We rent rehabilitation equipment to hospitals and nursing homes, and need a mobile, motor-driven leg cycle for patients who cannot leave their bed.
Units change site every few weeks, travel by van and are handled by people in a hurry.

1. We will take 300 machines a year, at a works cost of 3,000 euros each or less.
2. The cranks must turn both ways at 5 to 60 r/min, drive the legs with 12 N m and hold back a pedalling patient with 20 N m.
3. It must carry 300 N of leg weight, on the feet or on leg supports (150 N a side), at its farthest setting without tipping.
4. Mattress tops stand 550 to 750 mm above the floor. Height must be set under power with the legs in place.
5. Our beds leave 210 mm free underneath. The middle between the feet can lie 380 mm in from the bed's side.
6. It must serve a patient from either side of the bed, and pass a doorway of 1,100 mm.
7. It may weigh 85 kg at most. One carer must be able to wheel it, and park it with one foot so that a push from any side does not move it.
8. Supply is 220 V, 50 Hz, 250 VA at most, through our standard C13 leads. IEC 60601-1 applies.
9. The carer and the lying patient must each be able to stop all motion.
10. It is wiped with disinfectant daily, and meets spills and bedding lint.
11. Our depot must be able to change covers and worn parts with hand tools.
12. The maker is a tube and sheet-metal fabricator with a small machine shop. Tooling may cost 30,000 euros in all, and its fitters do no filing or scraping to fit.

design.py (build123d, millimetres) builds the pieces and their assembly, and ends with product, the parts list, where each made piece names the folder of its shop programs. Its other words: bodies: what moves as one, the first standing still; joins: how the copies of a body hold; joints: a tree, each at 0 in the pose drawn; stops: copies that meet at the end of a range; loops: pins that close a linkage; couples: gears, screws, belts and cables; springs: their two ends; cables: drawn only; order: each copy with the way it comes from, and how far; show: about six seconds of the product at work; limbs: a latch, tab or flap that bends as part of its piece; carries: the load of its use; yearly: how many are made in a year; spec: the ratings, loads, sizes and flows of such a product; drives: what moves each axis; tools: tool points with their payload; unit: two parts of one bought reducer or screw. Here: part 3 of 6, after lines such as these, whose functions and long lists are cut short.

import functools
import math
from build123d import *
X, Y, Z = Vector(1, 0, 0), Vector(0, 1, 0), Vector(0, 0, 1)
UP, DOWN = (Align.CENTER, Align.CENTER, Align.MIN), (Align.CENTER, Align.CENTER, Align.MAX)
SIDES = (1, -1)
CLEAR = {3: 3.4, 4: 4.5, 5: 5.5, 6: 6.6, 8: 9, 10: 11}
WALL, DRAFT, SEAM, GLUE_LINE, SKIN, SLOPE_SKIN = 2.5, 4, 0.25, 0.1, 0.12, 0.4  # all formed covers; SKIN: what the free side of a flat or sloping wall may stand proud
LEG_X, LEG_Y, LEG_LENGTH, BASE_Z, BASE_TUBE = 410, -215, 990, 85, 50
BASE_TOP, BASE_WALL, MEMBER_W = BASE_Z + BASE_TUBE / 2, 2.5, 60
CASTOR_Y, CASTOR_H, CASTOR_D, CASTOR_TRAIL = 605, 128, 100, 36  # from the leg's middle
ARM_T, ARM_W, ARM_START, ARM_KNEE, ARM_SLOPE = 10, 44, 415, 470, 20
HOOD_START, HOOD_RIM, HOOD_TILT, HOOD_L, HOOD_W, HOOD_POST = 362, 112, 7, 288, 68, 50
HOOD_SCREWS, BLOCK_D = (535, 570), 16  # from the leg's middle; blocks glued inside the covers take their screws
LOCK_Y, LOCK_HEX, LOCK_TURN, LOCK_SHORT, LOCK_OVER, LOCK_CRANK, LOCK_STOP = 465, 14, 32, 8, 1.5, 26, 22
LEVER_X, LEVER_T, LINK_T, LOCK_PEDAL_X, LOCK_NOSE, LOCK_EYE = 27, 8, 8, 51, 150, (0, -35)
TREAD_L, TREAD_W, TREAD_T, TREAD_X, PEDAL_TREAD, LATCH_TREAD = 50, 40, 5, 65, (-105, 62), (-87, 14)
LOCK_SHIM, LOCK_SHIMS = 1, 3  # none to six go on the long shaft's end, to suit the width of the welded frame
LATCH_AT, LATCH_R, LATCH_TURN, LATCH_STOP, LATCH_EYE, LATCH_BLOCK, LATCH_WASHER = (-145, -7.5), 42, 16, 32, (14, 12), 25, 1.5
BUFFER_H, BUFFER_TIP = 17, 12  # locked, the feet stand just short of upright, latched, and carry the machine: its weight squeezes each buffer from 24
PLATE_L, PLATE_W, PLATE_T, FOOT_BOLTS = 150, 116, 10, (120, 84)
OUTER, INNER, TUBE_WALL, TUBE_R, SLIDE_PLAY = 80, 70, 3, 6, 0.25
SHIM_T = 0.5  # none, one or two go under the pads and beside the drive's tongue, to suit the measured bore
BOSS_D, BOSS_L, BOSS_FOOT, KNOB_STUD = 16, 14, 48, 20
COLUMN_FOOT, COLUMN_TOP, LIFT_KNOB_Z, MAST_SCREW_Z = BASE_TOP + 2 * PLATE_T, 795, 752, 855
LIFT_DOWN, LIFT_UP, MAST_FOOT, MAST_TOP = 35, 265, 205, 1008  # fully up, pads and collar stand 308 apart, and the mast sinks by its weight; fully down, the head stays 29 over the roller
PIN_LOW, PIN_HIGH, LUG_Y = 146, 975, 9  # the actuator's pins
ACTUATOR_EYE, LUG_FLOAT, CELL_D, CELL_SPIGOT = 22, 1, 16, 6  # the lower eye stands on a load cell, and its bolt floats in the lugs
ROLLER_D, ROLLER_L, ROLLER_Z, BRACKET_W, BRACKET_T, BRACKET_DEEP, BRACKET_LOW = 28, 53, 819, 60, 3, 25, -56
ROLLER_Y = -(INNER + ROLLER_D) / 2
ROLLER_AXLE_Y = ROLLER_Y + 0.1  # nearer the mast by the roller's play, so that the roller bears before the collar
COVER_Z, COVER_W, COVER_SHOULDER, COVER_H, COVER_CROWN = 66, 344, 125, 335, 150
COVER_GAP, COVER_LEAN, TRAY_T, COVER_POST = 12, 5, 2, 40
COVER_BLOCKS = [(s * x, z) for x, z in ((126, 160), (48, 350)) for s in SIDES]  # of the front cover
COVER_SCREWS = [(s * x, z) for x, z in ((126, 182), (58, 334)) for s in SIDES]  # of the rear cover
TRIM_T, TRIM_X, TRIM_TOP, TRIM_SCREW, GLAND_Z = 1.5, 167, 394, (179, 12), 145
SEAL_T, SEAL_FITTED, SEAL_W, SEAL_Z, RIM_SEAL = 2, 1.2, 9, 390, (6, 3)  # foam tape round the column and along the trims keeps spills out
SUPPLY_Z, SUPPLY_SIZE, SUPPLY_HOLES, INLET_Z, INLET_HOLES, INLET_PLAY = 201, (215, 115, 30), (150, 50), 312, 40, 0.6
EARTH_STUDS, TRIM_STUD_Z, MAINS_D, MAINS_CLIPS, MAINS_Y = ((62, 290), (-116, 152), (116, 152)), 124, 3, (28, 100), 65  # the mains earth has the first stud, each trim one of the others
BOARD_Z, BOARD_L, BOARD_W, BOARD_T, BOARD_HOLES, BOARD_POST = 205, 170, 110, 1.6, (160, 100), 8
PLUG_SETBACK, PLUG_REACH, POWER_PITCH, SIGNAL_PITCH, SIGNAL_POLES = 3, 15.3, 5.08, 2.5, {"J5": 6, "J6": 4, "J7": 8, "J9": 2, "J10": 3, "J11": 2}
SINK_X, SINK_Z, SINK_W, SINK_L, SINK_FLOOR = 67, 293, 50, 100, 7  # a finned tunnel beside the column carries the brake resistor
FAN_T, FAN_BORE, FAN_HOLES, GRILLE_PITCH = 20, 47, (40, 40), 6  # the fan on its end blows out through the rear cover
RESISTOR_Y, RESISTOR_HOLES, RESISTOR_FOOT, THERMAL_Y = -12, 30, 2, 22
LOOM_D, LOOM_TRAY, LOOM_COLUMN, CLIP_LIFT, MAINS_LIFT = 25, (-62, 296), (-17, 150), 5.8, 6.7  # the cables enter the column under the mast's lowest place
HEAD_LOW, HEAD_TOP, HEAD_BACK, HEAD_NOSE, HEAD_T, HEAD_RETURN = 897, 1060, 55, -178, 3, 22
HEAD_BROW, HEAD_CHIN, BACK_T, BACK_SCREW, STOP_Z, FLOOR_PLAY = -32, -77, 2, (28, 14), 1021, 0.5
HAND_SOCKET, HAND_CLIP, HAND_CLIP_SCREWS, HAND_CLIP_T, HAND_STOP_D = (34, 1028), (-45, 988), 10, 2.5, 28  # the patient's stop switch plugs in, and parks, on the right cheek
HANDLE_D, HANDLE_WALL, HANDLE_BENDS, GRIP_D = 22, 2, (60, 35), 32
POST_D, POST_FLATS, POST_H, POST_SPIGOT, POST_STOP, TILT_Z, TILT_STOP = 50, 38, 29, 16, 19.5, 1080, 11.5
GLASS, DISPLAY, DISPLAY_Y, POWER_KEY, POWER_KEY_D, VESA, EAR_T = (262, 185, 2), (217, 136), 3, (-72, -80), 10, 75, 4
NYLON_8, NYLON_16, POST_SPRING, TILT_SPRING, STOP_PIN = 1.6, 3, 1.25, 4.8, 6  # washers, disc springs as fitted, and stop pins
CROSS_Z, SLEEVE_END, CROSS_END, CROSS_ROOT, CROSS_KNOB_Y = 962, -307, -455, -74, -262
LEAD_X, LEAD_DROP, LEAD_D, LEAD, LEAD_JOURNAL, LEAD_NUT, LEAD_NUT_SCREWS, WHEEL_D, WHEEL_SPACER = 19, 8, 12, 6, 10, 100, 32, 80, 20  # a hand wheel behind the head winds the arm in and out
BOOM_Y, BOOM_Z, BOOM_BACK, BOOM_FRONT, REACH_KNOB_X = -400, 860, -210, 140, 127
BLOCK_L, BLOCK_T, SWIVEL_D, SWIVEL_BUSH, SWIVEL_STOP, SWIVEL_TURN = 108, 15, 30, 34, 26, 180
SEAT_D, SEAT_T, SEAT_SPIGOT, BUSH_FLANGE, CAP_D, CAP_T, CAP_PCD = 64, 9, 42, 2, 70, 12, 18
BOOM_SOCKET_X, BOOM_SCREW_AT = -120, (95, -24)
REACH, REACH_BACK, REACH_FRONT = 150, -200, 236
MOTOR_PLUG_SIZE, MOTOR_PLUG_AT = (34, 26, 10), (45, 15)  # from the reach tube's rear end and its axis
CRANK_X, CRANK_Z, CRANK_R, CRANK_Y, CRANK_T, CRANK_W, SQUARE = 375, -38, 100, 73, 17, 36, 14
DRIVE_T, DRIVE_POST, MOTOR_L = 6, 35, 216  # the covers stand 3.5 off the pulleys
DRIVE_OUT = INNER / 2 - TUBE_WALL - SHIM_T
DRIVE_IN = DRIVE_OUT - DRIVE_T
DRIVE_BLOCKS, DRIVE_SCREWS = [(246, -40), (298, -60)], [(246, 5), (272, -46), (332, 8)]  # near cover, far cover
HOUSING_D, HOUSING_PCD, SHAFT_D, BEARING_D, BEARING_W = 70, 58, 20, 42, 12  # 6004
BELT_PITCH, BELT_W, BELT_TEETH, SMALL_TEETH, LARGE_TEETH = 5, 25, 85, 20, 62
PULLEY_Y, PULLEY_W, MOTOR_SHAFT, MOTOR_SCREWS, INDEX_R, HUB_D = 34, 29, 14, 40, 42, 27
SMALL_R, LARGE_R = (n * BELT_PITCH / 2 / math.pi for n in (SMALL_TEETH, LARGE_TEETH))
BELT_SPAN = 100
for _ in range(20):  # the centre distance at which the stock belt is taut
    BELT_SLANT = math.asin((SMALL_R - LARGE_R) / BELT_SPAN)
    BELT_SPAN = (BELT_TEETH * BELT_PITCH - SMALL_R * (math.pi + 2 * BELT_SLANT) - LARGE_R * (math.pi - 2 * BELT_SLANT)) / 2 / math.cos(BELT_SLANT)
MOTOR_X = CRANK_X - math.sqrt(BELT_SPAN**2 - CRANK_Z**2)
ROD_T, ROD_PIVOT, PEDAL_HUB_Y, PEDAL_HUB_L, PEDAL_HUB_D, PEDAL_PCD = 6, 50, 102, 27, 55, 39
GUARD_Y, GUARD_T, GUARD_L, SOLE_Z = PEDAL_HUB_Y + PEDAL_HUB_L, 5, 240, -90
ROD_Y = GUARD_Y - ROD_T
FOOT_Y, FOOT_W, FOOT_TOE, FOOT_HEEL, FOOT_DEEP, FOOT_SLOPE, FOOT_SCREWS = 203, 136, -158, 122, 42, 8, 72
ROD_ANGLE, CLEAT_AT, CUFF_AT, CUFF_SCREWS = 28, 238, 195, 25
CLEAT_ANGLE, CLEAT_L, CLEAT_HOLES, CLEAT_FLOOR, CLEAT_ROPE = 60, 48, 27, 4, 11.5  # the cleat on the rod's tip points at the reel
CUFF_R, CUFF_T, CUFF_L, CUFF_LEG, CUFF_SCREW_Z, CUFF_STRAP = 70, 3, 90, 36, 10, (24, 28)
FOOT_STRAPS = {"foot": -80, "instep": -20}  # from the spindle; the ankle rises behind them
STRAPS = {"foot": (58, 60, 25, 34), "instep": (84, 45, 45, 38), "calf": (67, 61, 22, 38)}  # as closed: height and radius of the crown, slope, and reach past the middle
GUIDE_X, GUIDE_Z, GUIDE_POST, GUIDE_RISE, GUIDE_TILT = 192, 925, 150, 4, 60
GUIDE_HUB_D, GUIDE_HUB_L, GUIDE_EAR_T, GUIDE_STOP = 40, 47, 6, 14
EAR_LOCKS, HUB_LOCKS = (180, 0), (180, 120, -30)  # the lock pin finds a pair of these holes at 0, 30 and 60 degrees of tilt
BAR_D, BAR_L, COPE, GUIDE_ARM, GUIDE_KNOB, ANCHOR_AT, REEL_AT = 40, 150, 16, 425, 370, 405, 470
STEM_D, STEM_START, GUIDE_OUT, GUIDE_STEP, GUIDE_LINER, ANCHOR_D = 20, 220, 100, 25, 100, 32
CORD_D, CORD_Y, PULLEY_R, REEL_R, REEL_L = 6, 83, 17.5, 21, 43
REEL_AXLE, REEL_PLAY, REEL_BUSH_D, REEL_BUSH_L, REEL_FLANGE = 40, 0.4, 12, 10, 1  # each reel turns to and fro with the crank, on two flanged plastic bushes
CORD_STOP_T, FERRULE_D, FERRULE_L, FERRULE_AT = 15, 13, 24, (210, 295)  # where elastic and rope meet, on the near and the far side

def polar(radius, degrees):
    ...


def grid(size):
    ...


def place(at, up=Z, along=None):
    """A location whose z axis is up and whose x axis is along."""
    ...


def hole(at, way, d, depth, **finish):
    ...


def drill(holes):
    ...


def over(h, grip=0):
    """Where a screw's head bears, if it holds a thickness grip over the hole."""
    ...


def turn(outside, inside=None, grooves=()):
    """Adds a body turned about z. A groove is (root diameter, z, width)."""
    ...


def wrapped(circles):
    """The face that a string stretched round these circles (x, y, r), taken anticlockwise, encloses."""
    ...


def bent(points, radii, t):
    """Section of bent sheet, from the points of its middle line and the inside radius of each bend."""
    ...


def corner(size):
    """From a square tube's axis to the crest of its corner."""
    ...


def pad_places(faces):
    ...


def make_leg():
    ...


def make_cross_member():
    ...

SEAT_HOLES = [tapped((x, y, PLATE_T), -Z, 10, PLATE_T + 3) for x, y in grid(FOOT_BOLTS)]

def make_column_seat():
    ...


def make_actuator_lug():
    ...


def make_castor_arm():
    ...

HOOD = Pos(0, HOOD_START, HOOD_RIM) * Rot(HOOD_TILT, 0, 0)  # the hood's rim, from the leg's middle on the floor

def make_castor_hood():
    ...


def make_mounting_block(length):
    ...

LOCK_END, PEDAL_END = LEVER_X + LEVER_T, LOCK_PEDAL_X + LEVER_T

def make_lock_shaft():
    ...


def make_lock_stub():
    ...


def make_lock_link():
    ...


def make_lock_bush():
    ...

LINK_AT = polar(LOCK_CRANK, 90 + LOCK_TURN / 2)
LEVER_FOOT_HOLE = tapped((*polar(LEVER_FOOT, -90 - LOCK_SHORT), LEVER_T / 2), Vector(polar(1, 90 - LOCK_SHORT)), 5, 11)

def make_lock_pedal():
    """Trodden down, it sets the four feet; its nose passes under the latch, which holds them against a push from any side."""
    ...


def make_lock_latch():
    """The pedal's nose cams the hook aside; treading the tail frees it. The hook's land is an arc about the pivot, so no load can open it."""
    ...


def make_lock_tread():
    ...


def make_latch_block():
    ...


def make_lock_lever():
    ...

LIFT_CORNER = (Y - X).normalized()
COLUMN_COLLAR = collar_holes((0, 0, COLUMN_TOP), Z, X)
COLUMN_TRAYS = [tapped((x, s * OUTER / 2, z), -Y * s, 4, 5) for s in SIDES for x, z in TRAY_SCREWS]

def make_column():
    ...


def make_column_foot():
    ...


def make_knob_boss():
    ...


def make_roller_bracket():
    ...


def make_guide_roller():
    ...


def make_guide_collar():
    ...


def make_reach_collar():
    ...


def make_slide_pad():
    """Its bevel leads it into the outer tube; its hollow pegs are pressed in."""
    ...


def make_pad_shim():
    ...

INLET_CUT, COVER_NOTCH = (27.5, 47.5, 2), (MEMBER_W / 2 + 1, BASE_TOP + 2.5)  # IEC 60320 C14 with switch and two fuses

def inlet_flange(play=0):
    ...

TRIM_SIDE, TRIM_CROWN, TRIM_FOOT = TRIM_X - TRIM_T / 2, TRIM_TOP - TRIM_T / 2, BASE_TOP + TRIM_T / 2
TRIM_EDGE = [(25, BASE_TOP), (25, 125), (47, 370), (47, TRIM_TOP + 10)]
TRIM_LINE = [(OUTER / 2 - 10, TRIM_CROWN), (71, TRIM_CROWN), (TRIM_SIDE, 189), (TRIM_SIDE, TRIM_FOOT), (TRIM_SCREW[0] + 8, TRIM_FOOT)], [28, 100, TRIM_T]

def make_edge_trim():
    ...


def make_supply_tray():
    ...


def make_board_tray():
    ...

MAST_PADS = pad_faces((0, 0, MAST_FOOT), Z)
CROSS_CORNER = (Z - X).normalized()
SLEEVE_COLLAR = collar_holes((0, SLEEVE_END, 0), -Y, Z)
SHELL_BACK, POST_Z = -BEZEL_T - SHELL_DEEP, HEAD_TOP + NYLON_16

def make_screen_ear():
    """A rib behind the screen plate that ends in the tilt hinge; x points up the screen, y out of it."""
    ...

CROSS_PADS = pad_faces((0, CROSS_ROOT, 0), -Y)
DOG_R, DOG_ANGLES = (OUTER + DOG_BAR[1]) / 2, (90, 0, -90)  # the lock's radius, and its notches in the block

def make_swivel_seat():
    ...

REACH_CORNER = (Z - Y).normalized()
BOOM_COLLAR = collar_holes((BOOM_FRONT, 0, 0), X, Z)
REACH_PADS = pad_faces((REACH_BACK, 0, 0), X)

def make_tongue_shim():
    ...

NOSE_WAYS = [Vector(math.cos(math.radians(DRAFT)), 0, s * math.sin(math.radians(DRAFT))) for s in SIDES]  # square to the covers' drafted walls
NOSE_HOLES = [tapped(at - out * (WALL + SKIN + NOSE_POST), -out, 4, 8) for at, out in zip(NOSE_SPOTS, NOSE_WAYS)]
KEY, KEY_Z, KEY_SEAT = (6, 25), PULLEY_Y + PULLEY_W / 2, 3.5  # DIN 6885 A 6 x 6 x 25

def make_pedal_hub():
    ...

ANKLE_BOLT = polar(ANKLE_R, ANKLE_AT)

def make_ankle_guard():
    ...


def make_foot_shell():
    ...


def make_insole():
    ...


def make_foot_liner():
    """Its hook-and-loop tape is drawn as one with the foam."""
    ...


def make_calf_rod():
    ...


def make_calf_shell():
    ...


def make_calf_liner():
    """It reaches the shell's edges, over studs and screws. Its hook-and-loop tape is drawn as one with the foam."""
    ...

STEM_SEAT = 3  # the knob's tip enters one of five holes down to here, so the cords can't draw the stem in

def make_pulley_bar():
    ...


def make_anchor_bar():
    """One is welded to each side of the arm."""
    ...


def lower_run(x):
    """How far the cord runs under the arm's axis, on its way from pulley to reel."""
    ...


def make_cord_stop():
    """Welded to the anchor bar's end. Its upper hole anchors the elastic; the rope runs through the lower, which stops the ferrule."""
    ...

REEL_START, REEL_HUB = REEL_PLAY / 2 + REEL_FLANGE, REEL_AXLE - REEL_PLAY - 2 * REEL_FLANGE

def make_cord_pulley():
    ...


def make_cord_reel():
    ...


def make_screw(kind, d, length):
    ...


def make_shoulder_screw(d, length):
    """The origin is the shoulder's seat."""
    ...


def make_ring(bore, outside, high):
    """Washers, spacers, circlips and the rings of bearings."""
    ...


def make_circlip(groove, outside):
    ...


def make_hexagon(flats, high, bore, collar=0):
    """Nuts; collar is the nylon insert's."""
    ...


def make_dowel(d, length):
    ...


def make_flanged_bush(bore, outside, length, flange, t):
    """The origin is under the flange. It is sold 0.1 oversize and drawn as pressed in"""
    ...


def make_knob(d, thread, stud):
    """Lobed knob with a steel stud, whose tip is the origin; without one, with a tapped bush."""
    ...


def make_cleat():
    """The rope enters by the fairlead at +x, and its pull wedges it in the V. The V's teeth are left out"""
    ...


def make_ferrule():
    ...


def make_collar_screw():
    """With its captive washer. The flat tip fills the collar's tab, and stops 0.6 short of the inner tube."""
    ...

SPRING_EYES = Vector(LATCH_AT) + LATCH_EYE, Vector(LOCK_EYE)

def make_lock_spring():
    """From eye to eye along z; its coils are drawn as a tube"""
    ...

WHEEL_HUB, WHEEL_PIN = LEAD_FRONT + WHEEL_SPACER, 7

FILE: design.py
def make_rim_seal(side):
    """Along one edge of a trim, under the cover's rim."""
    (points, radii), (width, t) = TRIM_LINE, RIM_SEAL
    line, edge = points[:3] + [(TRIM_SIDE, GLAND_Z + 20)], [(side * y, z) for y, z in TRIM_EDGE]
    both = bent(line, [r - t for r in radii[:2]], TRIM_T + 2 * t) - bent(line, radii[:2], TRIM_T)
    with BuildPart() as seal:
        extrude(Plane.XZ * both.faces().sort_by(SortBy.AREA)[-1], 60, both=True)
        with BuildSketch(Plane.YZ):
            Polygon(*edge, *[(y - side * (width - 1), z) for y, z in edge[::-1]], align=None)
        extrude(amount=COVER_W, both=True, mode=Mode.INTERSECT)
    return seal.part


def make_drive_socket():
    """The origin is on the boom's outside."""
    with BuildPart() as body:
        turn([(20, -TUBE_WALL - 8.5), (20, -TUBE_WALL - 2.5), (24, -TUBE_WALL - 2.5), (24, -TUBE_WALL), (20, -TUBE_WALL), (20, 10)])
        with Locations((0, 0, 10)):
            Cylinder(8.5, 12, align=DOWN, mode=Mode.SUBTRACT)
    return body.part


def make_drive_plug():
    with BuildPart() as plug:
        turn([(16.7, -2), (16.7, 10), (20, 10), (20, 4), (23.5, 4), (23.5, 14), (21, 14), (21, 30), (14, 36), (14, 43)])
    return plug.part


def make_line_connector(length, width, high):
    """Latched plug and socket on a self-adhesive base; the leads run along x."""
    with BuildPart() as connector:
        Box(length / 2, width, high, align=(Align.MIN, Align.CENTER, Align.MIN))
        with Locations((0, 0, 1)):
            Box(length / 2, width - 2, high - 2, align=(Align.MAX, Align.CENTER, Align.MIN))
    return connector.part


def make_inlet_standoff():
    with BuildPart() as post:
        add(make_hexagon(5.5, COVER_POST, 3))
    return post.part


@functools.cache
def make_tube_plug(size, wall, r):
    """The ribs that grip the tube are left out"""
    with BuildPart() as plug:
        with BuildSketch():
            RectangleRounded(size, size, r)
        extrude(amount=5)
        fillet(plug.faces().sort_by(Axis.Z)[-1].edges(), 2)
        with BuildSketch():
            RectangleRounded(size - 2 * wall, size - 2 * wall, r - wall)
            RectangleRounded(size - 2 * wall - 4, size - 2 * wall - 4, 1, mode=Mode.SUBTRACT)
        extrude(amount=-9 if size == OUTER else -15)
    return plug.part


@functools.cache
def make_power_connector():
    """Keyed header with its screw plug, which comes from +x."""
    with BuildPart() as connector:
        with Locations((1, 0)):
            Box(12, 2 * POWER_PITCH + 2, 8.6, align=UP)
        with Locations((PLUG_REACH, 0, 0.5)):
            Box(PLUG_REACH - 7, 2 * POWER_PITCH, 15, align=(Align.MAX, Align.CENTER, Align.MIN))
        drill([hole(at, towards, 3.5, 3) for s in SIDES for at, towards in (((PLUG_REACH - 4, s * POWER_PITCH / 2, 15.5), -Z), ((PLUG_REACH, s * POWER_PITCH / 2, 5), -X))])
    return connector.part


def make_signal_connector(poles):
    """Keyed header with its crimp housing."""
    row = (poles - 1) * SIGNAL_PITCH
    with BuildPart() as connector:
        Box(row + 4.9, 5.75, 7, align=UP)
        Box(row + 3.2, 4.1, 9.8, align=UP)
        drill([hole((k * SIGNAL_PITCH - row / 2, 0, 9.8), -Z, 1.8, 2) for k in range(poles)])
    return connector.part


def make_handle_plug():
    stem = HANDLE_D - 2 * HANDLE_WALL + 0.6
    with BuildPart() as plug:
        turn([(GRIP_D - 6, -4), (GRIP_D, -1.5), (GRIP_D, 0), (stem, 0), (stem, 11), (stem - 2, 12)])
    return plug.part


def make_buffer():
    with BuildPart() as buffer:
        turn([(5, -9), (5, 0), (20, 0), (21.5, 8), (19, 14), (BUFFER_TIP, BUFFER_H)])
    return buffer.part


def make_grooved_pin(length):
    return make_dowel(STOP_PIN + 0.05, length)


def make_disc_springs(bore, across, t, height, count=1):
    """Discs in series at their fitted height; the lowest rests on its inner edge."""
    each = height / count
    with BuildPart() as stack:
        for k in range(count):
            inner, outer = (k * each + (each - t) * ((k + n) % 2) for n in (0, 1))
            turn([(across, outer), (across, outer + t + 0.01 * (k < count - 1))], [(bore, inner), (bore, inner + t + 0.01 * (k < count - 1))])
    return stack.part


def make_link_pin():
    with BuildPart() as screw:
        turn([(5, -9), (6, -8.5), (6, 0), (7.97, 0), (7.97, 10), (13, 10), (13, 12.5), (12, 13.1)])
        with Locations((0, 0, 13.1)):
            Box(1.6, 14, 1.5, align=DOWN, mode=Mode.SUBTRACT)
    return screw.part


def make_lock_pin():
    """The balls at its tip are left out"""
    grip = 2 * GUIDE_EAR_OUT
    with BuildPart() as pin:
        turn([(6, -grip - 8), (7.95, -grip - 6), (7.95, 0), (12, 0), (12, 14), (20, 18), (20, 28), (8, 28), (8, 32)])
    return pin.part


def make_castor_head():
    with BuildPart() as head:
        turn([(17, -9.9), (17, -7.9), (12, -7.9), (12, -5), (50, -5), (50, -2), (46, 0), (12, 0), (12, 24), (10, 25)])
    return head.part


CASTOR_AXLE = (CASTOR_TRAIL, CASTOR_D / 2 - CASTOR_H)


def make_castor_fork():
    with BuildPart() as fork:
        with BuildSketch(Plane.XZ):
            Polygon((-18, -5.2), (CASTOR_AXLE[0] - 9, CASTOR_AXLE[1] - 5), (CASTOR_AXLE[0] + 10, CASTOR_AXLE[1]), (18, -5.2), align=None)
            with Locations(CASTOR_AXLE):
                Circle(10.5)
        extrude(amount=20.5, both=True)
        with Locations((0, 0, -7.7)):
            Box(200, 36, 200, align=DOWN, mode=Mode.SUBTRACT)
            Cylinder(25, 2.5, align=UP)
        with Locations(place((CASTOR_AXLE[0], 0, CASTOR_AXLE[1]), Y)):
            Cylinder(4, 47)
        Cylinder(6.1, 16, mode=Mode.SUBTRACT)
    return fork.part


def make_castor_wheel():
    with BuildPart() as wheel:
        Cylinder(CASTOR_D / 2, 32)
        fillet(wheel.edges().filter_by(GeomType.CIRCLE), 6)
        Cylinder(37, 32, mode=Mode.SUBTRACT)
        Cylinder(37, 16)
        Cylinder(9, 35.6)
        Cylinder(4.1, 36, mode=Mode.SUBTRACT)
    return wheel.part


ACTUATOR_NUT = 470  # where the rod's nut stands, from the rear pin


def actuator_eye(z):
    with Locations(place((0, 0, z), Y)):
        Cylinder(5.05, INNER, mode=Mode.SUBTRACT)


def make_actuator_housing():
    with BuildPart() as housing:
        turn([(41, 18), (45, 20), (45, 170), (32, 176), (32, ACTUATOR_NUT + LIFT_UP + 30)])
        with Locations(place((0, 0, 0), Y)):
            Cylinder(ACTUATOR_EYE / 2, 2 * LUG_Y - 0.4)
        Box(ACTUATOR_EYE, 2 * LUG_Y - 0.4, 19, align=UP)
        actuator_eye(0)
        with Locations((0, 0, ACTUATOR_NUT - LIFT_DOWN)):
            Cylinder(13.1, LIFT_DOWN + LIFT_UP + 15, align=UP, mode=Mode.SUBTRACT)
            Cylinder(10.1, 400, align=UP, mode=Mode.SUBTRACT)
    return housing.part


def make_actuator_rod():
    top = PIN_HIGH - PIN_LOW
    with BuildPart() as rod:
        turn([(26, ACTUATOR_NUT), (26, ACTUATOR_NUT + 15), (20, ACTUATOR_NUT + 15), (20, top - 14), (16, top - 12), (16, top)])
        with Locations(place((0, 0, top), Y)):
            Cylinder(10, INNER - 2 * TUBE_WALL - 2)  # the wide eye centres itself in the mast
        actuator_eye(top)
    return rod.part


def make_load_cell():
    high = PIN_LOW - ACTUATOR_EYE / 2 - BASE_TOP - PLATE_T
    with BuildPart() as cell:
        turn([(CELL_SPIGOT - 1, -5), (CELL_SPIGOT, -4.5), (CELL_SPIGOT, 0), (CELL_D, 0), (CELL_D, high - 2), (8, high - 2), (8, high)])
    return cell.part


def make_supply():
    with BuildPart() as supply:
        Box(*SUPPLY_SIZE, align=UP)
        with Locations((-107.5, 0, 30)):
            Box(34, 100, 16, align=DOWN, mode=Mode.SUBTRACT)
        with Locations((-99, 0, 14)):
            Box(13, 88, 13, align=UP)  # covered terminal row
        with Locations(*grid(SUPPLY_HOLES)):
            Cylinder(2, 6, align=UP, mode=Mode.SUBTRACT)
        with Locations((8, 0, 30)):
            with GridLocations(16, 0, 11, 1):
                Box(5, 90, 1, align=DOWN, mode=Mode.SUBTRACT)  # vents
    return supply.part


SINK_ENDS = [hole((x, y, z), Z * s, 4, 12) for x, y in grid(FAN_HOLES) for z, s in ((0, 1), (SINK_L, -1))]
SINK_SEATS = [hole((0, -SINK_W / 2, OUTER / 2 + y), Y, 4, SINK_FLOOR) for y in (RESISTOR_Y - RESISTOR_HOLES / 2, RESISTOR_Y + RESISTOR_HOLES / 2, THERMAL_Y)]


def make_heat_sink():
    """The air runs along z, through eleven channels."""
    top = SINK_W / 2 - 2.5
    with BuildPart() as sink:
        with BuildSketch():
            RectangleRounded(SINK_W, SINK_W, 2)
            for k in range(-5, 6):
                low, high = (SINK_FLOOR - SINK_W / 2, top) if abs(k) < 4 else (-15, 15)
                with Locations((3.9 * k, low)):
                    Rectangle(2.8, high - low, align=(Align.CENTER, Align.MIN), mode=Mode.SUBTRACT)
        extrude(amount=SINK_L)
        drill(SINK_ENDS + SINK_SEATS)
    return sink.part


def make_fan_frame():
    """It blows along z."""
    with BuildPart() as frame:
        with BuildSketch():
            RectangleRounded(SINK_W, SINK_W, 4)
            Circle(FAN_BORE / 2, mode=Mode.SUBTRACT)
        extrude(amount=FAN_T)
        with BuildSketch(Plane.XY.offset(FAN_T)):
            Circle(11)
            Rectangle(FAN_BORE + 1, 2.5)
            Rectangle(2.5, FAN_BORE + 1)
        extrude(amount=-2)
        with Locations((0, 0, FAN_T)):
            Cylinder(1.5, FAN_T - 5, align=DOWN)
        drill([hole((x, y, FAN_T), -Z, 4.3, FAN_T, countersink=8.96) for x, y in grid(FAN_HOLES)])
    return frame.part


def make_fan_rotor():
    """Its blades are drawn flat"""
    with BuildPart() as rotor:
        with Locations((0, 0, FAN_T / 2 - 0.5)):
            with PolarLocations(16, 7):
                Box(13, 1, 14, rotation=(35, 0, 0))
            Cylinder(11, FAN_T - 3.2)
        with Locations((0, 0, 4.9)):
            Cylinder(1.55, FAN_T, align=UP, mode=Mode.SUBTRACT)
    return rotor.part


def make_resistor():
    """SOT-227 case; its terminals are on top."""
    with BuildPart() as resistor:
        with BuildSketch():
            RectangleRounded(38, 25, 3)
        extrude(amount=RESISTOR_FOOT)
        Box(21, 25, 10, align=UP)
        with Locations((0, 6.5, 10), (0, -6.5, 10)):
            Cylinder(3.5, 2, align=UP)
        drill([hole((s * RESISTOR_HOLES / 2, 0, 0), Z, 4.3, RESISTOR_FOOT) for s in SIDES])
    return resistor.part


def make_thermal_switch():
    with BuildPart() as switch:
        with BuildSketch():
            RegularPolygon(8.5, 6, major_radius=False)
        extrude(amount=4)
        turn([(4, -6), (4, 0), (15, 0), (15, 12)])
    return switch.part


def make_inlet():
    with BuildPart() as inlet:
        extrude(inlet_flange(), 3, dir=Z)
        with BuildSketch():
            RectangleRounded(INLET_CUT[0] - 0.4, INLET_CUT[1] - 0.4, 2)
        extrude(amount=-24)
        with Locations((-7, -13, -24), (0, -17, -24), (7, -13, -24)):
            Box(0.8, 4.8, 8, align=DOWN)  # L, PE, N
        with Locations((0, -13.5, 3)):
            Box(24, 16, 16, align=DOWN, mode=Mode.SUBTRACT)
        with Locations((-7, -12, -13), (0, -16, -13), (7, -12, -13)):
            Box(2, 4, 12, align=UP)
        with Locations((0, 14, 3)):
            Box(20, 13, 3, align=UP)  # rocker
        with Locations((0, 1, 3)):
            Box(24, 9, 1, align=UP)  # drawer for two fuses, 5 x 20
        drill([hole((s * INLET_HOLES / 2, 0, 3), -Z, CLEAR[3], 3, countersink=6.72) for s in SIDES])
    return inlet.part


def make_stop_body():
    with BuildPart() as body:
        turn([(22, -13), (22, 0), (29.5, 0), (29.5, 10), (27, 11)])
        with Locations((0, 0, 11)):
            Cylinder(8.1, 12, align=DOWN, mode=Mode.SUBTRACT)
    return body.part


def make_stop_contacts():
    with BuildPart() as contacts:
        with Locations((0, 0, -13)):
            Box(24, 24, 6, align=DOWN)  # clips on the body's end
        with Locations((0, 5, -19), (0, -5, -19)):
            Box(38, 9.7, 28, align=DOWN)
    return contacts.part


def make_stop_head():
    with BuildPart() as head:
        turn([(16, 4), (16, 20), (30, 22), (30, 34), (24, 38), (12, 39)])
    return head.part


def make_hand_socket():
    """The origin is on the panel's outside."""
    with BuildPart() as body:
        turn([(16, -15), (16, 0), (20, 0), (20, 4)])
        with Locations((0, 0, 4)):
            Cylinder(6, 9, align=DOWN, mode=Mode.SUBTRACT)
    return body.part


HAND_PLUG_AT, HAND_PLUG_L, HAND_STOP_L = 24, 32, 95  # the angled plug's outlet, and the switch's grip


def make_hand_plug():
    with BuildPart() as plug:
        turn([(12, -4.5), (12, 4.2), (15, 4.2), (15, HAND_PLUG_AT + 6), (12, HAND_PLUG_AT + 7.5)])
        with Locations(place((0, 0, HAND_PLUG_AT), X)):
            Cone(6.5, 4, HAND_PLUG_L, align=UP)
    return plug.part


HAND_STOP_OUT = HAND_CLIP_T + 3 + HAND_STOP_D / 2  # from the cheek to the switch's axis


def make_hand_clip():
    """The origin is on the switch's axis, at the clip's top; its jaws open toward +x."""
    with BuildPart() as clip:
        with BuildSketch():
            Circle(HAND_STOP_D / 2 + 2)
            with Locations((-HAND_STOP_OUT, 0)):
                Rectangle(10, 16, align=(Align.MIN, Align.CENTER))
            with Locations((HAND_CLIP_T - HAND_STOP_OUT, 0)):
                Rectangle(10, 10, align=(Align.MIN, Align.CENTER), mode=Mode.SUBTRACT)
            Circle(HAND_STOP_D / 2, mode=Mode.SUBTRACT)
            Rectangle(HAND_STOP_D, HAND_STOP_D - 4, align=(Align.MIN, Align.CENTER), mode=Mode.SUBTRACT)
        extrude(amount=-2 * HAND_CLIP_SCREWS)
        drill([hole((-HAND_STOP_OUT, 0, (s / 2 - 1) * HAND_CLIP_SCREWS), X, CLEAR[4], HAND_CLIP_T) for s in SIDES])
    return clip.part


def make_hand_stop_body():
    """The origin is under its collar."""
    with BuildPart() as body:
        turn([(8, -HAND_STOP_L), (12, 14 - HAND_STOP_L), (22, 17 - HAND_STOP_L), (HAND_STOP_D, 25 - HAND_STOP_L), (HAND_STOP_D, 0), (34, 0), (34, 12), (31, 14)])
        with Locations((0, 0, 14)):
            Cylinder(6.1, 14, align=DOWN, mode=Mode.SUBTRACT)
    return body.part


def make_hand_stop_head():
    with BuildPart() as head:
        turn([(12, 4), (12, 19), (30, 20), (30, 27), (24, 30), (12, 31)])
    return head.part


def make_gland():
    with BuildPart() as gland:
        turn([(16, -8), (16, 0), (15.2, 0), (15.2, 5.5), (21.2, 5.5), (21.2, 19), (15.2, 25)], [(8.4, -8), (8.4, 25)])
        add(make_hexagon(19, 3.5, 8.4))
    return gland.part


def make_blind_plug():
    with BuildPart() as plug:
        turn([(15, -6), (17, -TRIM_T - 1), (17, -TRIM_T), (16.2, -TRIM_T), (16.2, 0), (20, 0), (18, 1.5)])
    return plug.part


def make_grommet(panel):
    with BuildPart() as grommet:
        turn([(27, -panel - 1.5), (27, -panel), (LOOM_D, -panel), (LOOM_D, 0), (27.5, 0), (27.5, 2)], [(20, -panel - 1.5), (20, 2)])
    return grommet.part


def make_cable_clip(lift=CLIP_LIFT):
    """Self-adhesive mount with its tie; the cable runs along x, so far above the seat."""
    with BuildPart() as clip:
        Box(12.5, 12.5, 3.1, align=UP)
        with Locations(place((0, 0, lift), X)):
            Cylinder(lift - 2.1, 2.5)
            Cylinder(lift - 3.2, 2.5, mode=Mode.SUBTRACT)
    return clip.part


PANEL_BACK = SHELL_BACK + WALL


def make_touch_panel():
    with BuildPart() as panel:
        with BuildSketch():
            RectangleRounded(*GLASS[:2], 5)
        extrude(amount=-GLASS[2])
        with Locations((0, 0, -GLASS[2])):
            Box(240, 162, 20, align=DOWN)
        with Locations(*[(x, y, PANEL_BACK) for x, y in grid((VESA, VESA))]):
            Cylinder(6, 13, align=UP)
            Cylinder(2, 9, align=UP, mode=Mode.SUBTRACT)
        with Locations((0, DISPLAY_Y)):
            Box(DISPLAY[0] + 2, DISPLAY[1] + 2, 1.5, align=DOWN, mode=Mode.SUBTRACT)
        with Locations(POWER_KEY):
            Cone(POWER_KEY_D / 2 - 1, POWER_KEY_D / 2, 0.8, align=DOWN, mode=Mode.SUBTRACT)
    return panel.part


def make_display():
    with BuildPart() as display:
        with Locations((0, DISPLAY_Y)):
            Box(*DISPLAY, 1.5, align=DOWN)
    return display.part

def make_gearmotor_body():
    """The origin lies on the output axis, in the boom's middle plane; the output points along z."""
    with BuildPart() as body:
        with BuildSketch(Plane.XY.offset(DRIVE_IN)):
            RectangleRounded(52, 52, 5)
        extrude(amount=-50)  # bevel stage
        with BuildSketch(Plane.XY):
            Polygon((-26, 0), (-26, 25), (-84, 25), (-84, 23), (-88, 23), (-88, 25), (20 - MOTOR_L, 25), (20 - MOTOR_L, 21), (-MOTOR_L, 21), (-MOTOR_L, 0), align=None)  # planetary stages, motor, encoder
        revolve(axis=Axis.X)
        with Locations((0, 0, DRIVE_IN)):
            Cylinder(12.5, 2, align=UP)
            Cylinder(MOTOR_SHAFT / 2 + 0.05, 40, mode=Mode.SUBTRACT)
            with Locations(*grid((MOTOR_SCREWS, MOTOR_SCREWS))):
                Cylinder(2.5, 10, align=DOWN, mode=Mode.SUBTRACT)
        with Locations((0, 0, DRIVE_IN - 20)):
            Cylinder(11.05, 8.2, align=UP, mode=Mode.SUBTRACT)
    return body.part


def make_gearmotor_shaft():
    with BuildPart() as shaft:
        turn([(22, DRIVE_IN - 19.9), (22, DRIVE_IN - 11.9), (MOTOR_SHAFT, DRIVE_IN - 11.9), (MOTOR_SHAFT, PULLEY_Y + PULLEY_W - 1), (MOTOR_SHAFT - 1, PULLEY_Y + PULLEY_W - 0.5)])
        with Locations((MOTOR_SHAFT / 2, 0, KEY_Z)):
            Box(4, 4.98, 20)  # its key, 5 x 5
    return shaft.part


BELT_LAND, BELT_BACK, BELT_TOOTH = 0.572, 1.168, [(0.58, 1.942), (1.069, 1.608), (1.436, 0.969), (1.8, 0)]  # HTD 5M
BELT_RUN = BELT_SPAN * math.cos(BELT_SLANT)
BELT_ANGLE = math.degrees(math.atan2(CRANK_Z, CRANK_X - MOTOR_X))


def belt_point(s, h):
    """The point s along the belt, clockwise from the top of the small pulley, and h outside its pitch line."""
    a, wrap = BELT_SLANT, LARGE_R * (math.pi - 2 * BELT_SLANT)
    if s < BELT_RUN:
        return (SMALL_R + h) * math.sin(a) + s * math.cos(a), (SMALL_R + h) * math.cos(a) - s * math.sin(a)
    if (s := s - BELT_RUN) < wrap:
        x, y = polar(LARGE_R + h, math.degrees(math.pi / 2 - a - s / LARGE_R))
        return BELT_SPAN + x, y
    if (s := s - wrap) < BELT_RUN:
        return BELT_SPAN + (LARGE_R + h) * math.sin(a) - s * math.cos(a), -(LARGE_R + h) * math.cos(a) - s * math.sin(a)
    return polar(SMALL_R + h, math.degrees(a - math.pi / 2 - (s - BELT_RUN) / SMALL_R))


def make_belt():
    half = [(u, -BELT_LAND - depth) for u, depth in BELT_TOOTH]
    tooth = [(-u, h) for u, h in half[::-1]] + half
    with BuildPart() as belt:
        with BuildSketch():
            add(wrapped([(0, 0, SMALL_R + BELT_BACK), (BELT_SPAN, 0, LARGE_R + BELT_BACK)]))
            Polygon(*[belt_point((k + 0.5) * BELT_PITCH + u, h) for k in range(BELT_TEETH) for u, h in tooth][::-1], align=None, mode=Mode.SUBTRACT)
        extrude(amount=BELT_W / 2, both=True)
    return belt.part


def make_pulley(large):
    teeth, radius, bore, key = (LARGE_TEETH, LARGE_R, SHAFT_D, (6, 2.8)) if large else (SMALL_TEETH, SMALL_R, MOTOR_SHAFT, (5, 2.3))
    x, y = belt_point((BELT_TEETH - 0.5) * BELT_PITCH if not large else (BELT_RUN // BELT_PITCH + 3.5) * BELT_PITCH, 0)
    first, tip = BELT_ANGLE + math.degrees(math.atan2(y, x - BELT_SPAN * large)), radius - BELT_LAND - 0.03
    groove = [(1.9, 0), (1.55, 1.1), (0.9, 2.15)]
    rim = [polar(tip - depth, first + 360 * k / teeth + math.degrees(u / radius)) for k in range(teeth) for u, depth in [(-u, v) for u, v in groove] + groove[::-1]]
    with BuildPart() as pulley:
        with BuildSketch(Plane.XY.offset(PULLEY_Y)):
            Polygon(*rim, align=None)
        extrude(amount=PULLEY_W)
        with Locations((0, 0, PULLEY_Y), (0, 0, PULLEY_Y + PULLEY_W - 1.5)):
            Cylinder(radius + 2.2, 1.5, align=UP)
        if large:
            with Locations((0, 0, DRIVE_IN)):
                Cylinder(HUB_D / 2, CRANK_Y - DRIVE_IN, align=UP)
            with Locations((0, -INDEX_R, PULLEY_Y)):
                Cylinder(3.03, 3, align=UP, mode=Mode.SUBTRACT)  # for the index magnet
        Cylinder(bore / 2 + 0.015, 200, mode=Mode.SUBTRACT)
        Box(bore / 2 + key[1], key[0], 200, align=(Align.MIN, Align.CENTER, Align.CENTER), mode=Mode.SUBTRACT)
    return pulley.part


def make_key(width, length):
    with BuildPart() as key:
        with BuildSketch():
            SlotOverall(length, width)
        extrude(amount=width)
    return key.part


def make_index_sensor():
    with BuildPart() as sensor:
        turn([(6, -32), (8, -30), (8, 0)])
        with Locations((0, 0, -DRIVE_T + 0.5 - 3)):
            add(make_hexagon(11, 3, 7))
    return sensor.part


# ---------------------------------------------------------------- where things lie

LEGS = [Pos(s * LEG_X, LEG_Y, 0) for s in SIDES]
CORNERS = [leg * Rot(0, 0, turned) for turned in (0, 180) for leg in LEGS]  # rear right, rear left, front right, front left
CASTORS = [Pos((c * Pos(0, CASTOR_Y, CASTOR_H)).position) * Rot(0, 0, -90) for c in CORNERS]
AXLES = [c * place((CASTOR_AXLE[0], 0, CASTOR_AXLE[1]), Y) for c in CASTORS]
LOCK_PIVOTS = [(s, Vector(s * LEG_X, LEG_Y + end * LOCK_Y, BASE_Z)) for end in SIDES for s in SIDES]
LEVERS = [place(at + X * (s * (LEVER_X + LEVER_T / 2) - LEVER_T / 2), X, Y) for s, at in LOCK_PIVOTS]


def on_lever(k, y=0, z=0, out=LOCK_END):
    """A place that faces outward on the k-th corner's lock lever."""
    s, at = LOCK_PIVOTS[k]
    return place(at + (s * out, y, z), X * s, Y)


LOCK_SIDE = place(LOCK_PIVOTS[1][1], X, Y)  # the rear left corner has the pedal and the latch; z points inward
LOCK_ENDS = (LOCK_END + LOCK_SHIMS * LOCK_SHIM, PEDAL_END, LOCK_END, LOCK_END)
LATCH = LOCK_SIDE * Pos(*LATCH_AT, -BASE_TUBE / 2 - LATCH_BLOCK)
LATCH_PINS = [LATCH * place((x, 0, 0), -Z) for x in (0, -LATCH_STOP)]
SPRING_ENDS = [(LOCK_SIDE * Pos(eye.X, eye.Y, -LOCK_PEDAL_X - LEVER_T / 2)).position for eye in SPRING_EYES]
FRONT_TRAY, REAR_TRAY = place((0, -OUTER / 2, 0), -Y, X), place((0, OUTER / 2, 0), Y, -X)
BOARD = FRONT_TRAY * Pos(0, BOARD_Z, TRAY_T + BOARD_POST)
INLET = REAR_TRAY * Pos(0, INLET_Z, TRAY_T + COVER_POST)
SINK = place((SINK_X, -OUTER / 2, SINK_Z), Y, -X)
FAN, RESISTOR, THERMAL = SINK * Pos(0, 0, SINK_L), *(place((SINK_X, y, SINK_Z - SINK_W / 2), -Z, Y) for y in (RESISTOR_Y, THERMAL_Y))
TRIM_STUDS = [place((s * (TRIM_X - TRIM_T), 0, TRIM_STUD_Z), -X * s) for s in SIDES]
EARTH_SEATS = [REAR_TRAY * Pos(x, z, TRAY_T) for x, z in EARTH_STUDS] + [at * Pos(0, 0, 1) for at in TRIM_STUDS]
MAINS_TIES = [Pos(x, MAINS_Y, SUPPLY_Z + SUPPLY_SIZE[1] / 2) for x in MAINS_CLIPS]  # on the supply's top, close to both ends of the mains leads
LEAD_AT = place((LEAD_X, 0, CROSS_Z - LEAD_DROP), -Y, X)
WHEEL = LEAD_AT * place((0, 0, -WHEEL_HUB), -Z, X)
CLIPS = [place((-OUTER / 2, -14, 262), -X, Z), place((TUBE_WALL - INNER / 2, -21, MAST_TOP - 13), X, Z)]  # they take the pull of the coiled cable
STOP = place((-LEAD_X, HEAD_BACK, STOP_Z), Y, X)  # away from the hand wheel
RIGHT_CHEEK = place((OUTER / 2, 0, 0), X, Y)
HAND_PLUG, HAND_STOP = place((OUTER / 2 + HEAD_T, *HAND_SOCKET), X, -Z), Pos(OUTER / 2 + HEAD_T + HAND_STOP_OUT, HAND_CLIP[0], HAND_CLIP[1] + HAND_CLIP_SCREWS)
HALF_TURN = Rot(0, 0, 180)
CROSS, BOOM_AT, POST_AT = Pos(0, 0, CROSS_Z), Pos(0, BOOM_Y, BOOM_Z), Pos(0, 0, POST_Z)
PADS = [(Pos(), MAST_PADS), (CROSS, CROSS_PADS), (BOOM_AT, REACH_PADS)]
NEAR, FAR = BOOM_AT * place((0, 0, 0), -Y, X), BOOM_AT * place((0, 0, 0), Y, X)  # z points out of that side of the boom
SHAFT_AT, MOTOR_AT = NEAR * Pos(CRANK_X, CRANK_Z), NEAR * Pos(MOTOR_X, 0)
CRANKS = [SHAFT_AT, SHAFT_AT * Rot(0, 180, 0)]
PEDAL_AXES = [(c * Pos(CRANK_R, 0)).position for c in CRANKS]
PEDALS = [place(p, Y * s, X * -s) for p, s in zip(PEDAL_AXES, (-1, 1))]  # z points outward along the spindle
GUARDS = [Pos(PEDAL_AXES[0]) * HALF_TURN, Pos(PEDAL_AXES[1])]
SOLES = [Pos(p + (0, s * FOOT_Y, SOLE_Z)) for p, s in zip(PEDAL_AXES, (-1, 1))]
RODS = [Pos(p) * Rot(0, -ROD_ANGLE, 0) * place((0, s * (ROD_Y + ROD_T / 2) + ROD_T / 2, 0), -Y, X) for p, s in zip(PEDAL_AXES, (-1, 1))]
CUFFS = [Pos(p) * Rot(0, -ROD_ANGLE, 0) * Pos(CUFF_AT, s * FOOT_Y, -CUFF_SCREW_Z) for p, s in zip(PEDAL_AXES, (-1, 1))]
CUFF_SEATS = [at * place((a * CUFF_SCREWS / 2, s * (GUARD_Y - FOOT_Y), CUFF_SCREW_Z), Y * s) for at, s in zip(CUFFS, (-1, 1)) for a in SIDES]
CLEATS = [at * place((CLEAT_AT, 0, k * ROD_T), Z * (2 * k - 1), polar(1, CLEAT_ANGLE)) for k, at in enumerate(RODS)]  # on the rods' inboard faces
ANKLES = [place(p + (ANKLE_BOLT[0], s * ROD_Y, ANKLE_BOLT[1]), -Y * s, X) for p, s in zip(PEDAL_AXES, (-1, 1))]  # z points inward
STRAP_SEATS = {kind: [at * Pos(FOOT_STRAPS[kind], 0, WALL) for at in SOLES] if kind in FOOT_STRAPS else CUFFS for kind in STRAPS}
OUTBOARD, INBOARD = (HALF_TURN, Pos()), (Pos(), HALF_TURN)  # where a strap's half is fixed, on the near and the far side
GUIDE = place((GUIDE_X, BOOM_Y, GUIDE_Z), -Y, X)
GUIDE_TOP = GUIDE * Pos(0, GUIDE_POST) * Rot(0, 0, GUIDE_RISE)
BAR_ENDS = [[GUIDE_TOP * place((x, 0, s * BAR_L / 2), Z * s) for s in SIDES] for x in (0, REEL_AT)]
REEL_BUSHES = [at * place((0, 0, z), out) for at in BAR_ENDS[1] for z, out in ((REEL_START, -Z), (REEL_START + REEL_HUB, Z))]
GUIDE_EAR_OUT = GUIDE_HUB_L / 2 + 0.5 + GUIDE_EAR_T
TILTS = [place((s * POST_FLATS / 2, 0, TILT_Z), X * s) for s in SIDES]
CLAMPS = [(Vector(0, 0, LIFT_KNOB_Z), LIFT_CORNER), (Vector(0, CROSS_KNOB_Y, CROSS_Z), CROSS_CORNER), (Vector(REACH_KNOB_X, BOOM_Y, BOOM_Z), REACH_CORNER)]
COLLARS = [place((0, 0, COLUMN_TOP), Z, X), place((0, SLEEVE_END, CROSS_Z), -Y, Z), BOOM_AT * place((BOOM_FRONT, 0, 0), X, Z)]
DOG, SWIVEL_CLAMP = BOOM_AT * Pos(0, DOG_R), BOOM_AT * place((0, -SWIVEL_D / 2, 0), -Y)
GUIDE_LOCK = GUIDE * place((*polar(GUIDE_STOP, EAR_LOCKS[0]), -GUIDE_EAR_OUT), -Z)
STEM_CLAMP = GUIDE_TOP * place((GUIDE_KNOB, STEM_SEAT, 0), Y)
ANCHORS = [GUIDE_TOP * place((ANCHOR_AT, 0, 0), X, Z * s) for s in SIDES]
CORD_ENDS = [GUIDE_TOP * place((ANCHOR_AT + (ANCHOR_D + FERRULE_L) / 2, 0, s * CORD_Y), X) for s in SIDES]
CORD_JOINTS = [GUIDE_TOP * place((x, -lower_run(x), s * CORD_Y), X) for x, s in zip(FERRULE_AT, SIDES)]
TRIM_GLAND, BOOM_SOCKET = place((TRIM_X, 0, GLAND_Z), X), BOOM_AT * place((BOOM_SOCKET_X, 0, -OUTER / 2), -Z)
MOTOR_PLUG = BOOM_AT * place((REACH_BACK + MOTOR_PLUG_AT[0], INNER / 2 - TUBE_WALL, MOTOR_PLUG_AT[1]), -Y, X)  # behind the boom's end plug
SCREEN_PLUG = place((OUTER / 2, -4, STOP_Z + 5), -X, Y)  # behind the head's back
COVER_POSTS, COVER_SEATS = [REAR_TRAY * Pos(x, z, TRAY_T) for x, z in COVER_SCREWS], [FRONT_TRAY * Pos(x, z, TRAY_T) for x, z in COVER_BLOCKS]
PLATES = [NEAR * Pos(0, 0, DRIVE_IN), NEAR * Pos(0, 0, -DRIVE_OUT)]
DRIVE_POSTS, DRIVE_SEATS = [NEAR * place((x, y, -DRIVE_OUT), -Z) for x, y in DRIVE_SCREWS], [NEAR * Pos(x, y, DRIVE_OUT) for x, y in DRIVE_BLOCKS]
NOSE_POSTS = [SHAFT_AT * place(h["at"], out, Z.cross(out).cross(out)) for h, out in zip(NOSE_HOLES, NOSE_WAYS)]
HOOD_SEATS = [c * Pos(0, y, CASTOR_H + ARM_T) for c in CORNERS for y in HOOD_SCREWS]


if __name__ == "__main__":
    leg, castor_arm, hood, lever, lock_bush = make_leg(), make_castor_arm(), make_castor_hood(), make_lock_lever(), make_lock_bush()
    stub, link, lug, knob_boss, collar, pad = make_lock_stub(), make_lock_link(), make_actuator_lug(), make_knob_boss(), make_guide_collar(), make_slide_pad()
    trim, screen_ear, seat, insole, cord_stop, ferrule = make_edge_trim(), make_screen_ear(), make_swivel_seat(), make_insole(), make_cord_stop(), make_ferrule()
    pedal_hub, guard, foot_shell, foot_liner = make_pedal_hub(), make_ankle_guard(), make_foot_shell(), make_foot_liner()
    calf_rod, calf_shell, calf_liner, pad_shim, tongue_shim = make_calf_rod(), make_calf_shell(), make_calf_liner(), make_pad_shim(), make_tongue_shim()
    pulley_bar, cord_pulley, cord_reel, anchor_bar, cleat = make_pulley_bar(), make_cord_pulley(), make_cord_reel(), make_anchor_bar(), make_cleat()
    castor_head, castor_fork, castor_wheel, buffer, tread = make_castor_head(), make_castor_fork(), make_castor_wheel(), make_buffer(), make_lock_tread()
    collar_screw, pedal_clip, inlet_post = make_collar_screw(), make_circlip(11.5, 16.5), make_inlet_standoff()
    swivel_bush, lead_bush = make_flanged_bush(SWIVEL_D, SWIVEL_BUSH, 14, 42, BUSH_FLANGE), make_flanged_bush(LEAD_JOURNAL, 12, 4, 18, 1)
    reel_bush = make_flanged_bush(10, REEL_BUSH_D, REEL_BUSH_L, 18, REEL_FLANGE)
    hood_block, cover_block, drive_block = make_mounting_block(HOOD_POST), make_mounting_block(COVER_POST), make_mounting_block(DRIVE_POST)
    button, cap, sunk = (functools.partial(make_screw, kind) for kind in ("button", "cap", "countersunk"))

    assembly = Compound(children=[
        *[at * Pos(0, 0, BASE_Z) * Rot(0, turned, 0) * leg for at, turned in zip(LEGS, (0, 180))],  # Leg
        Pos(0, 0, BASE_Z) * make_cross_member(),  # Cross member-1
        Pos(0, 0, BASE_TOP) * make_column_seat(),  # Column seat-1
        *[place((0, y, PIN_LOW), -Y, X) * lug for y in (-LUG_Y, LUG_Y + 6)],  # Actuator lug
        *[at * Pos(0, 0, BASE_TOP) * castor_arm for at in CORNERS],  # Castor arm
        *[at * place((0, LEG_LENGTH / 2, BASE_Z), Y, X) * make_tube_plug(BASE_TUBE, BASE_WALL, 5) for at in CORNERS],  # Leg plug
        *[at * castor_head for at in CASTORS],  # Castor head
        *[at * castor_fork for at in CASTORS],  # Castor fork
        *[at * castor_wheel for at in AXLES],  # Castor wheel
        *[at * Pos(0, 0, ARM_T) * make_hexagon(18, 10.8, 12, 3.6) for at in CASTORS],  # Castor nut
        *[at * hood_block for at in HOOD_SEATS],  # Hood block
        *[at * HOOD * hood for at in CORNERS],  # Castor hood
        *[at * place((0, 0, -ARM_T), -Z) * button(4, 20) for at in HOOD_SEATS],  # Hood screw
        Pos(0, LEG_Y + LOCK_Y, BASE_Z) * make_lock_shaft(),  # Lock shaft-1
        *[Pos(at) * Rot(0, 0, 90 - 90 * s) * stub for s, at in LOCK_PIVOTS[2:]],  # Lock stub
        *[on_lever(k, out=BASE_TUBE / 2) * lock_bush for k in range(4)],  # Lock bush
        *[on_lever(k, out=-BASE_TUBE / 2 - 0.2) * Rot(180, 0, 0) * lock_bush for k in (2, 3)],  # Lock bush
        *[on_lever(k, out=LEVER_X - 0.6) * make_ring(17, 30, 0.5) for k in range(4)],  # Lock wave washer
        *[at * lever for at in LEVERS],  # Lock lever
        *[on_lever(0, out=LOCK_END + k * LOCK_SHIM) * make_ring(17, 24, LOCK_SHIM) for k in range(LOCK_SHIMS)],  # Lock shim
        *[on_lever(k, out=end) * make_ring(6.4, 22, 1.6) for k, end in enumerate(LOCK_ENDS)],  # Lock washer
        *[on_lever(k, out=0.4 - LEVER_X) * Rot(180, 0, 0) * make_ring(6.4, 22, 1.6) for k in (2, 3)],  # Lock washer
        *[on_lever(k, out=end + 1.6) * button(6, 12) for k, end in enumerate(LOCK_ENDS)],  # Lock screw
        *[on_lever(k, out=-1.2 - LEVER_X) * Rot(180, 0, 0) * button(6, 12) for k in (2, 3)],  # Lock screw
        *[on_lever(k, -LOCK_STOP, out=BASE_WALL - BASE_TUBE / 2) * make_shoulder_screw(8, 60) for k in (0, 1)],  # Lock stop
        *[on_lever(k, -LOCK_STOP, out=-BASE_TUBE / 2) * Rot(180, 0, 0) * make_hexagon(10, 4.9, 6, 1.9) for k in (0, 1)],  # Lock stop nut
        *[Pos(s * (LEG_X + LOCK_END + 1 + LINK_T / 2), LEG_Y + LINK_AT[0], BASE_Z + LINK_AT[1]) * link for s in SIDES],  # Lock link
        *[on_lever(k, *LINK_AT) * make_link_pin() for k in range(4)],  # Link pin
        *[at * over(LEVER_FOOT_HOLE) * buffer for at in LEVERS],  # Lock buffer
        on_lever(1) * make_ring(17, 22, LOCK_PEDAL_X - LOCK_END),  # Lock spacer-1
        LOCK_SIDE * Pos(0, 0, -PEDAL_END) * make_lock_pedal(),  # Lock pedal-1
        LATCH * Pos(0, 0, LATCH_BLOCK / 2) * make_latch_block(),  # Latch block-1
        LATCH_PINS[0] * make_ring(10.2, 20, LATCH_WASHER),  # Latch washer-1
        LATCH * Pos(0, 0, -LATCH_WASHER - LEVER_T) * make_lock_latch(),  # Lock latch-1
        *[at * make_shoulder_screw(10, 10) for at in LATCH_PINS],  # Latch screw
        *[LOCK_SIDE * Pos(at.X, at.Y + TREAD_T / 2, -TREAD_X) * tread for at in (Vector(PEDAL_TREAD), Vector(LATCH_AT) + LATCH_TREAD)],  # Lock tread
        place(SPRING_ENDS[0], SPRING_ENDS[1] - SPRING_ENDS[0], X) * make_lock_spring(),  # Lock spring-1
        Pos(0, 0, BASE_TOP + PLATE_T) * make_load_cell(),  # Load cell-1
        Pos(0, 0, PIN_LOW) * make_actuator_housing(),  # Lift actuator housing-1
        Pos(0, 0, PIN_LOW) * make_actuator_rod(),  # Lift actuator rod-1
        place((0, -LUG_Y - 6, PIN_LOW), Y) * make_shoulder_screw(10, 2 * LUG_Y + 12),  # Actuator bolt-1
        place((0, -LUG_Y - 6, PIN_LOW), -Y) * make_hexagon(13, 6.8, 8, 2.4),  # Actuator nut-1
        place((0, -INNER / 2, PIN_HIGH), Y) * make_shoulder_screw(10, INNER),  # Actuator pin-1
        make_column(),  # Column-1
        Pos(0, 0, BASE_TOP + PLATE_T) * make_column_foot(),  # Column foot-1
        *[Pos(0, 0, BASE_TOP) * over(h, PLATE_T) * cap(10, 20) for h in SEAT_HOLES],  # Column bolt
        Pos(0, 0, ROLLER_Z) * make_roller_bracket(),  # Roller bracket-1
        place((0, ROLLER_Y, ROLLER_Z), X) * make_guide_roller(),  # Guide roller-1
        place((BRACKET_W / 2, ROLLER_AXLE_Y, ROLLER_Z), -X) * make_shoulder_screw(8, BRACKET_W),  # Roller axle-1
        place((BRACKET_W / 2, ROLLER_AXLE_Y, ROLLER_Z), X) * make_hexagon(10, 4.9, 6, 1.9),  # Roller nut-1
        *[place(at + out * BOSS_FOOT, out) * knob_boss for at, out in CLAMPS],  # Knob boss
        place((0, -INNER / 2, PIN_HIGH), -Y) * knob_boss,  # Knob boss
        *[place(at + out * corner(INNER), out) * make_knob(40, 8, KNOB_STUD) for at, out in CLAMPS],  # Clamp knob
        *[at * collar for at in COLLARS[:2]],  # Guide collar
        COLLARS[2] * make_reach_collar(),  # Reach collar-1
        *[at * over(h) * collar_screw for at, holes in ((Pos(), COLUMN_COLLAR), (CROSS, SLEEVE_COLLAR), (BOOM_AT, BOOM_COLLAR)) for h in holes],  # Collar screw
        *[at * spot * pad_shim for at, faces in PADS for spot in pad_places(faces)],  # Pad shim
        *[at * spot * Pos(0, 0, SHIM_T) * pad for at, faces in PADS for spot in pad_places(faces)],  # Slide pad
        place((-OUTER / 2, *LOOM_COLUMN), -X) * make_grommet(TUBE_WALL),  # Column grommet-1
        FRONT_TRAY * Pos(*LOOM_TRAY, TRAY_T) * make_grommet(TRAY_T),  # Tray grommet-1
        *[at * make_cable_clip() for at in CLIPS],  # Cable clip
        SINK * make_heat_sink(),  # Heat sink-1
        *[SINK * over(h, TRAY_T) * button(4, 12) for h in SINK_ENDS[::2]],  # Heat sink screw
        FAN * make_fan_frame(),  # Fan frame-1
        FAN * make_fan_rotor(),  # Fan rotor-1
        *[SINK * over(h, FAN_T) * sunk(4, 30) for h in SINK_ENDS[1::2]],  # Fan screw
        RESISTOR * make_resistor(),  # Brake resistor-1
        THERMAL * make_thermal_switch(),  # Thermal switch-1
        *[SINK * over(h, RESISTOR_FOOT) * button(4, 8) for h in SINK_SEATS[:2]],  # Resistor screw
        FRONT_TRAY * make_board_tray(),  # Board tray-1
        REAR_TRAY * make_supply_tray(),  # Supply tray-1
        *[over(h, TRAY_T) * button(4, 5) for h in COLUMN_TRAYS],  # Tray screw
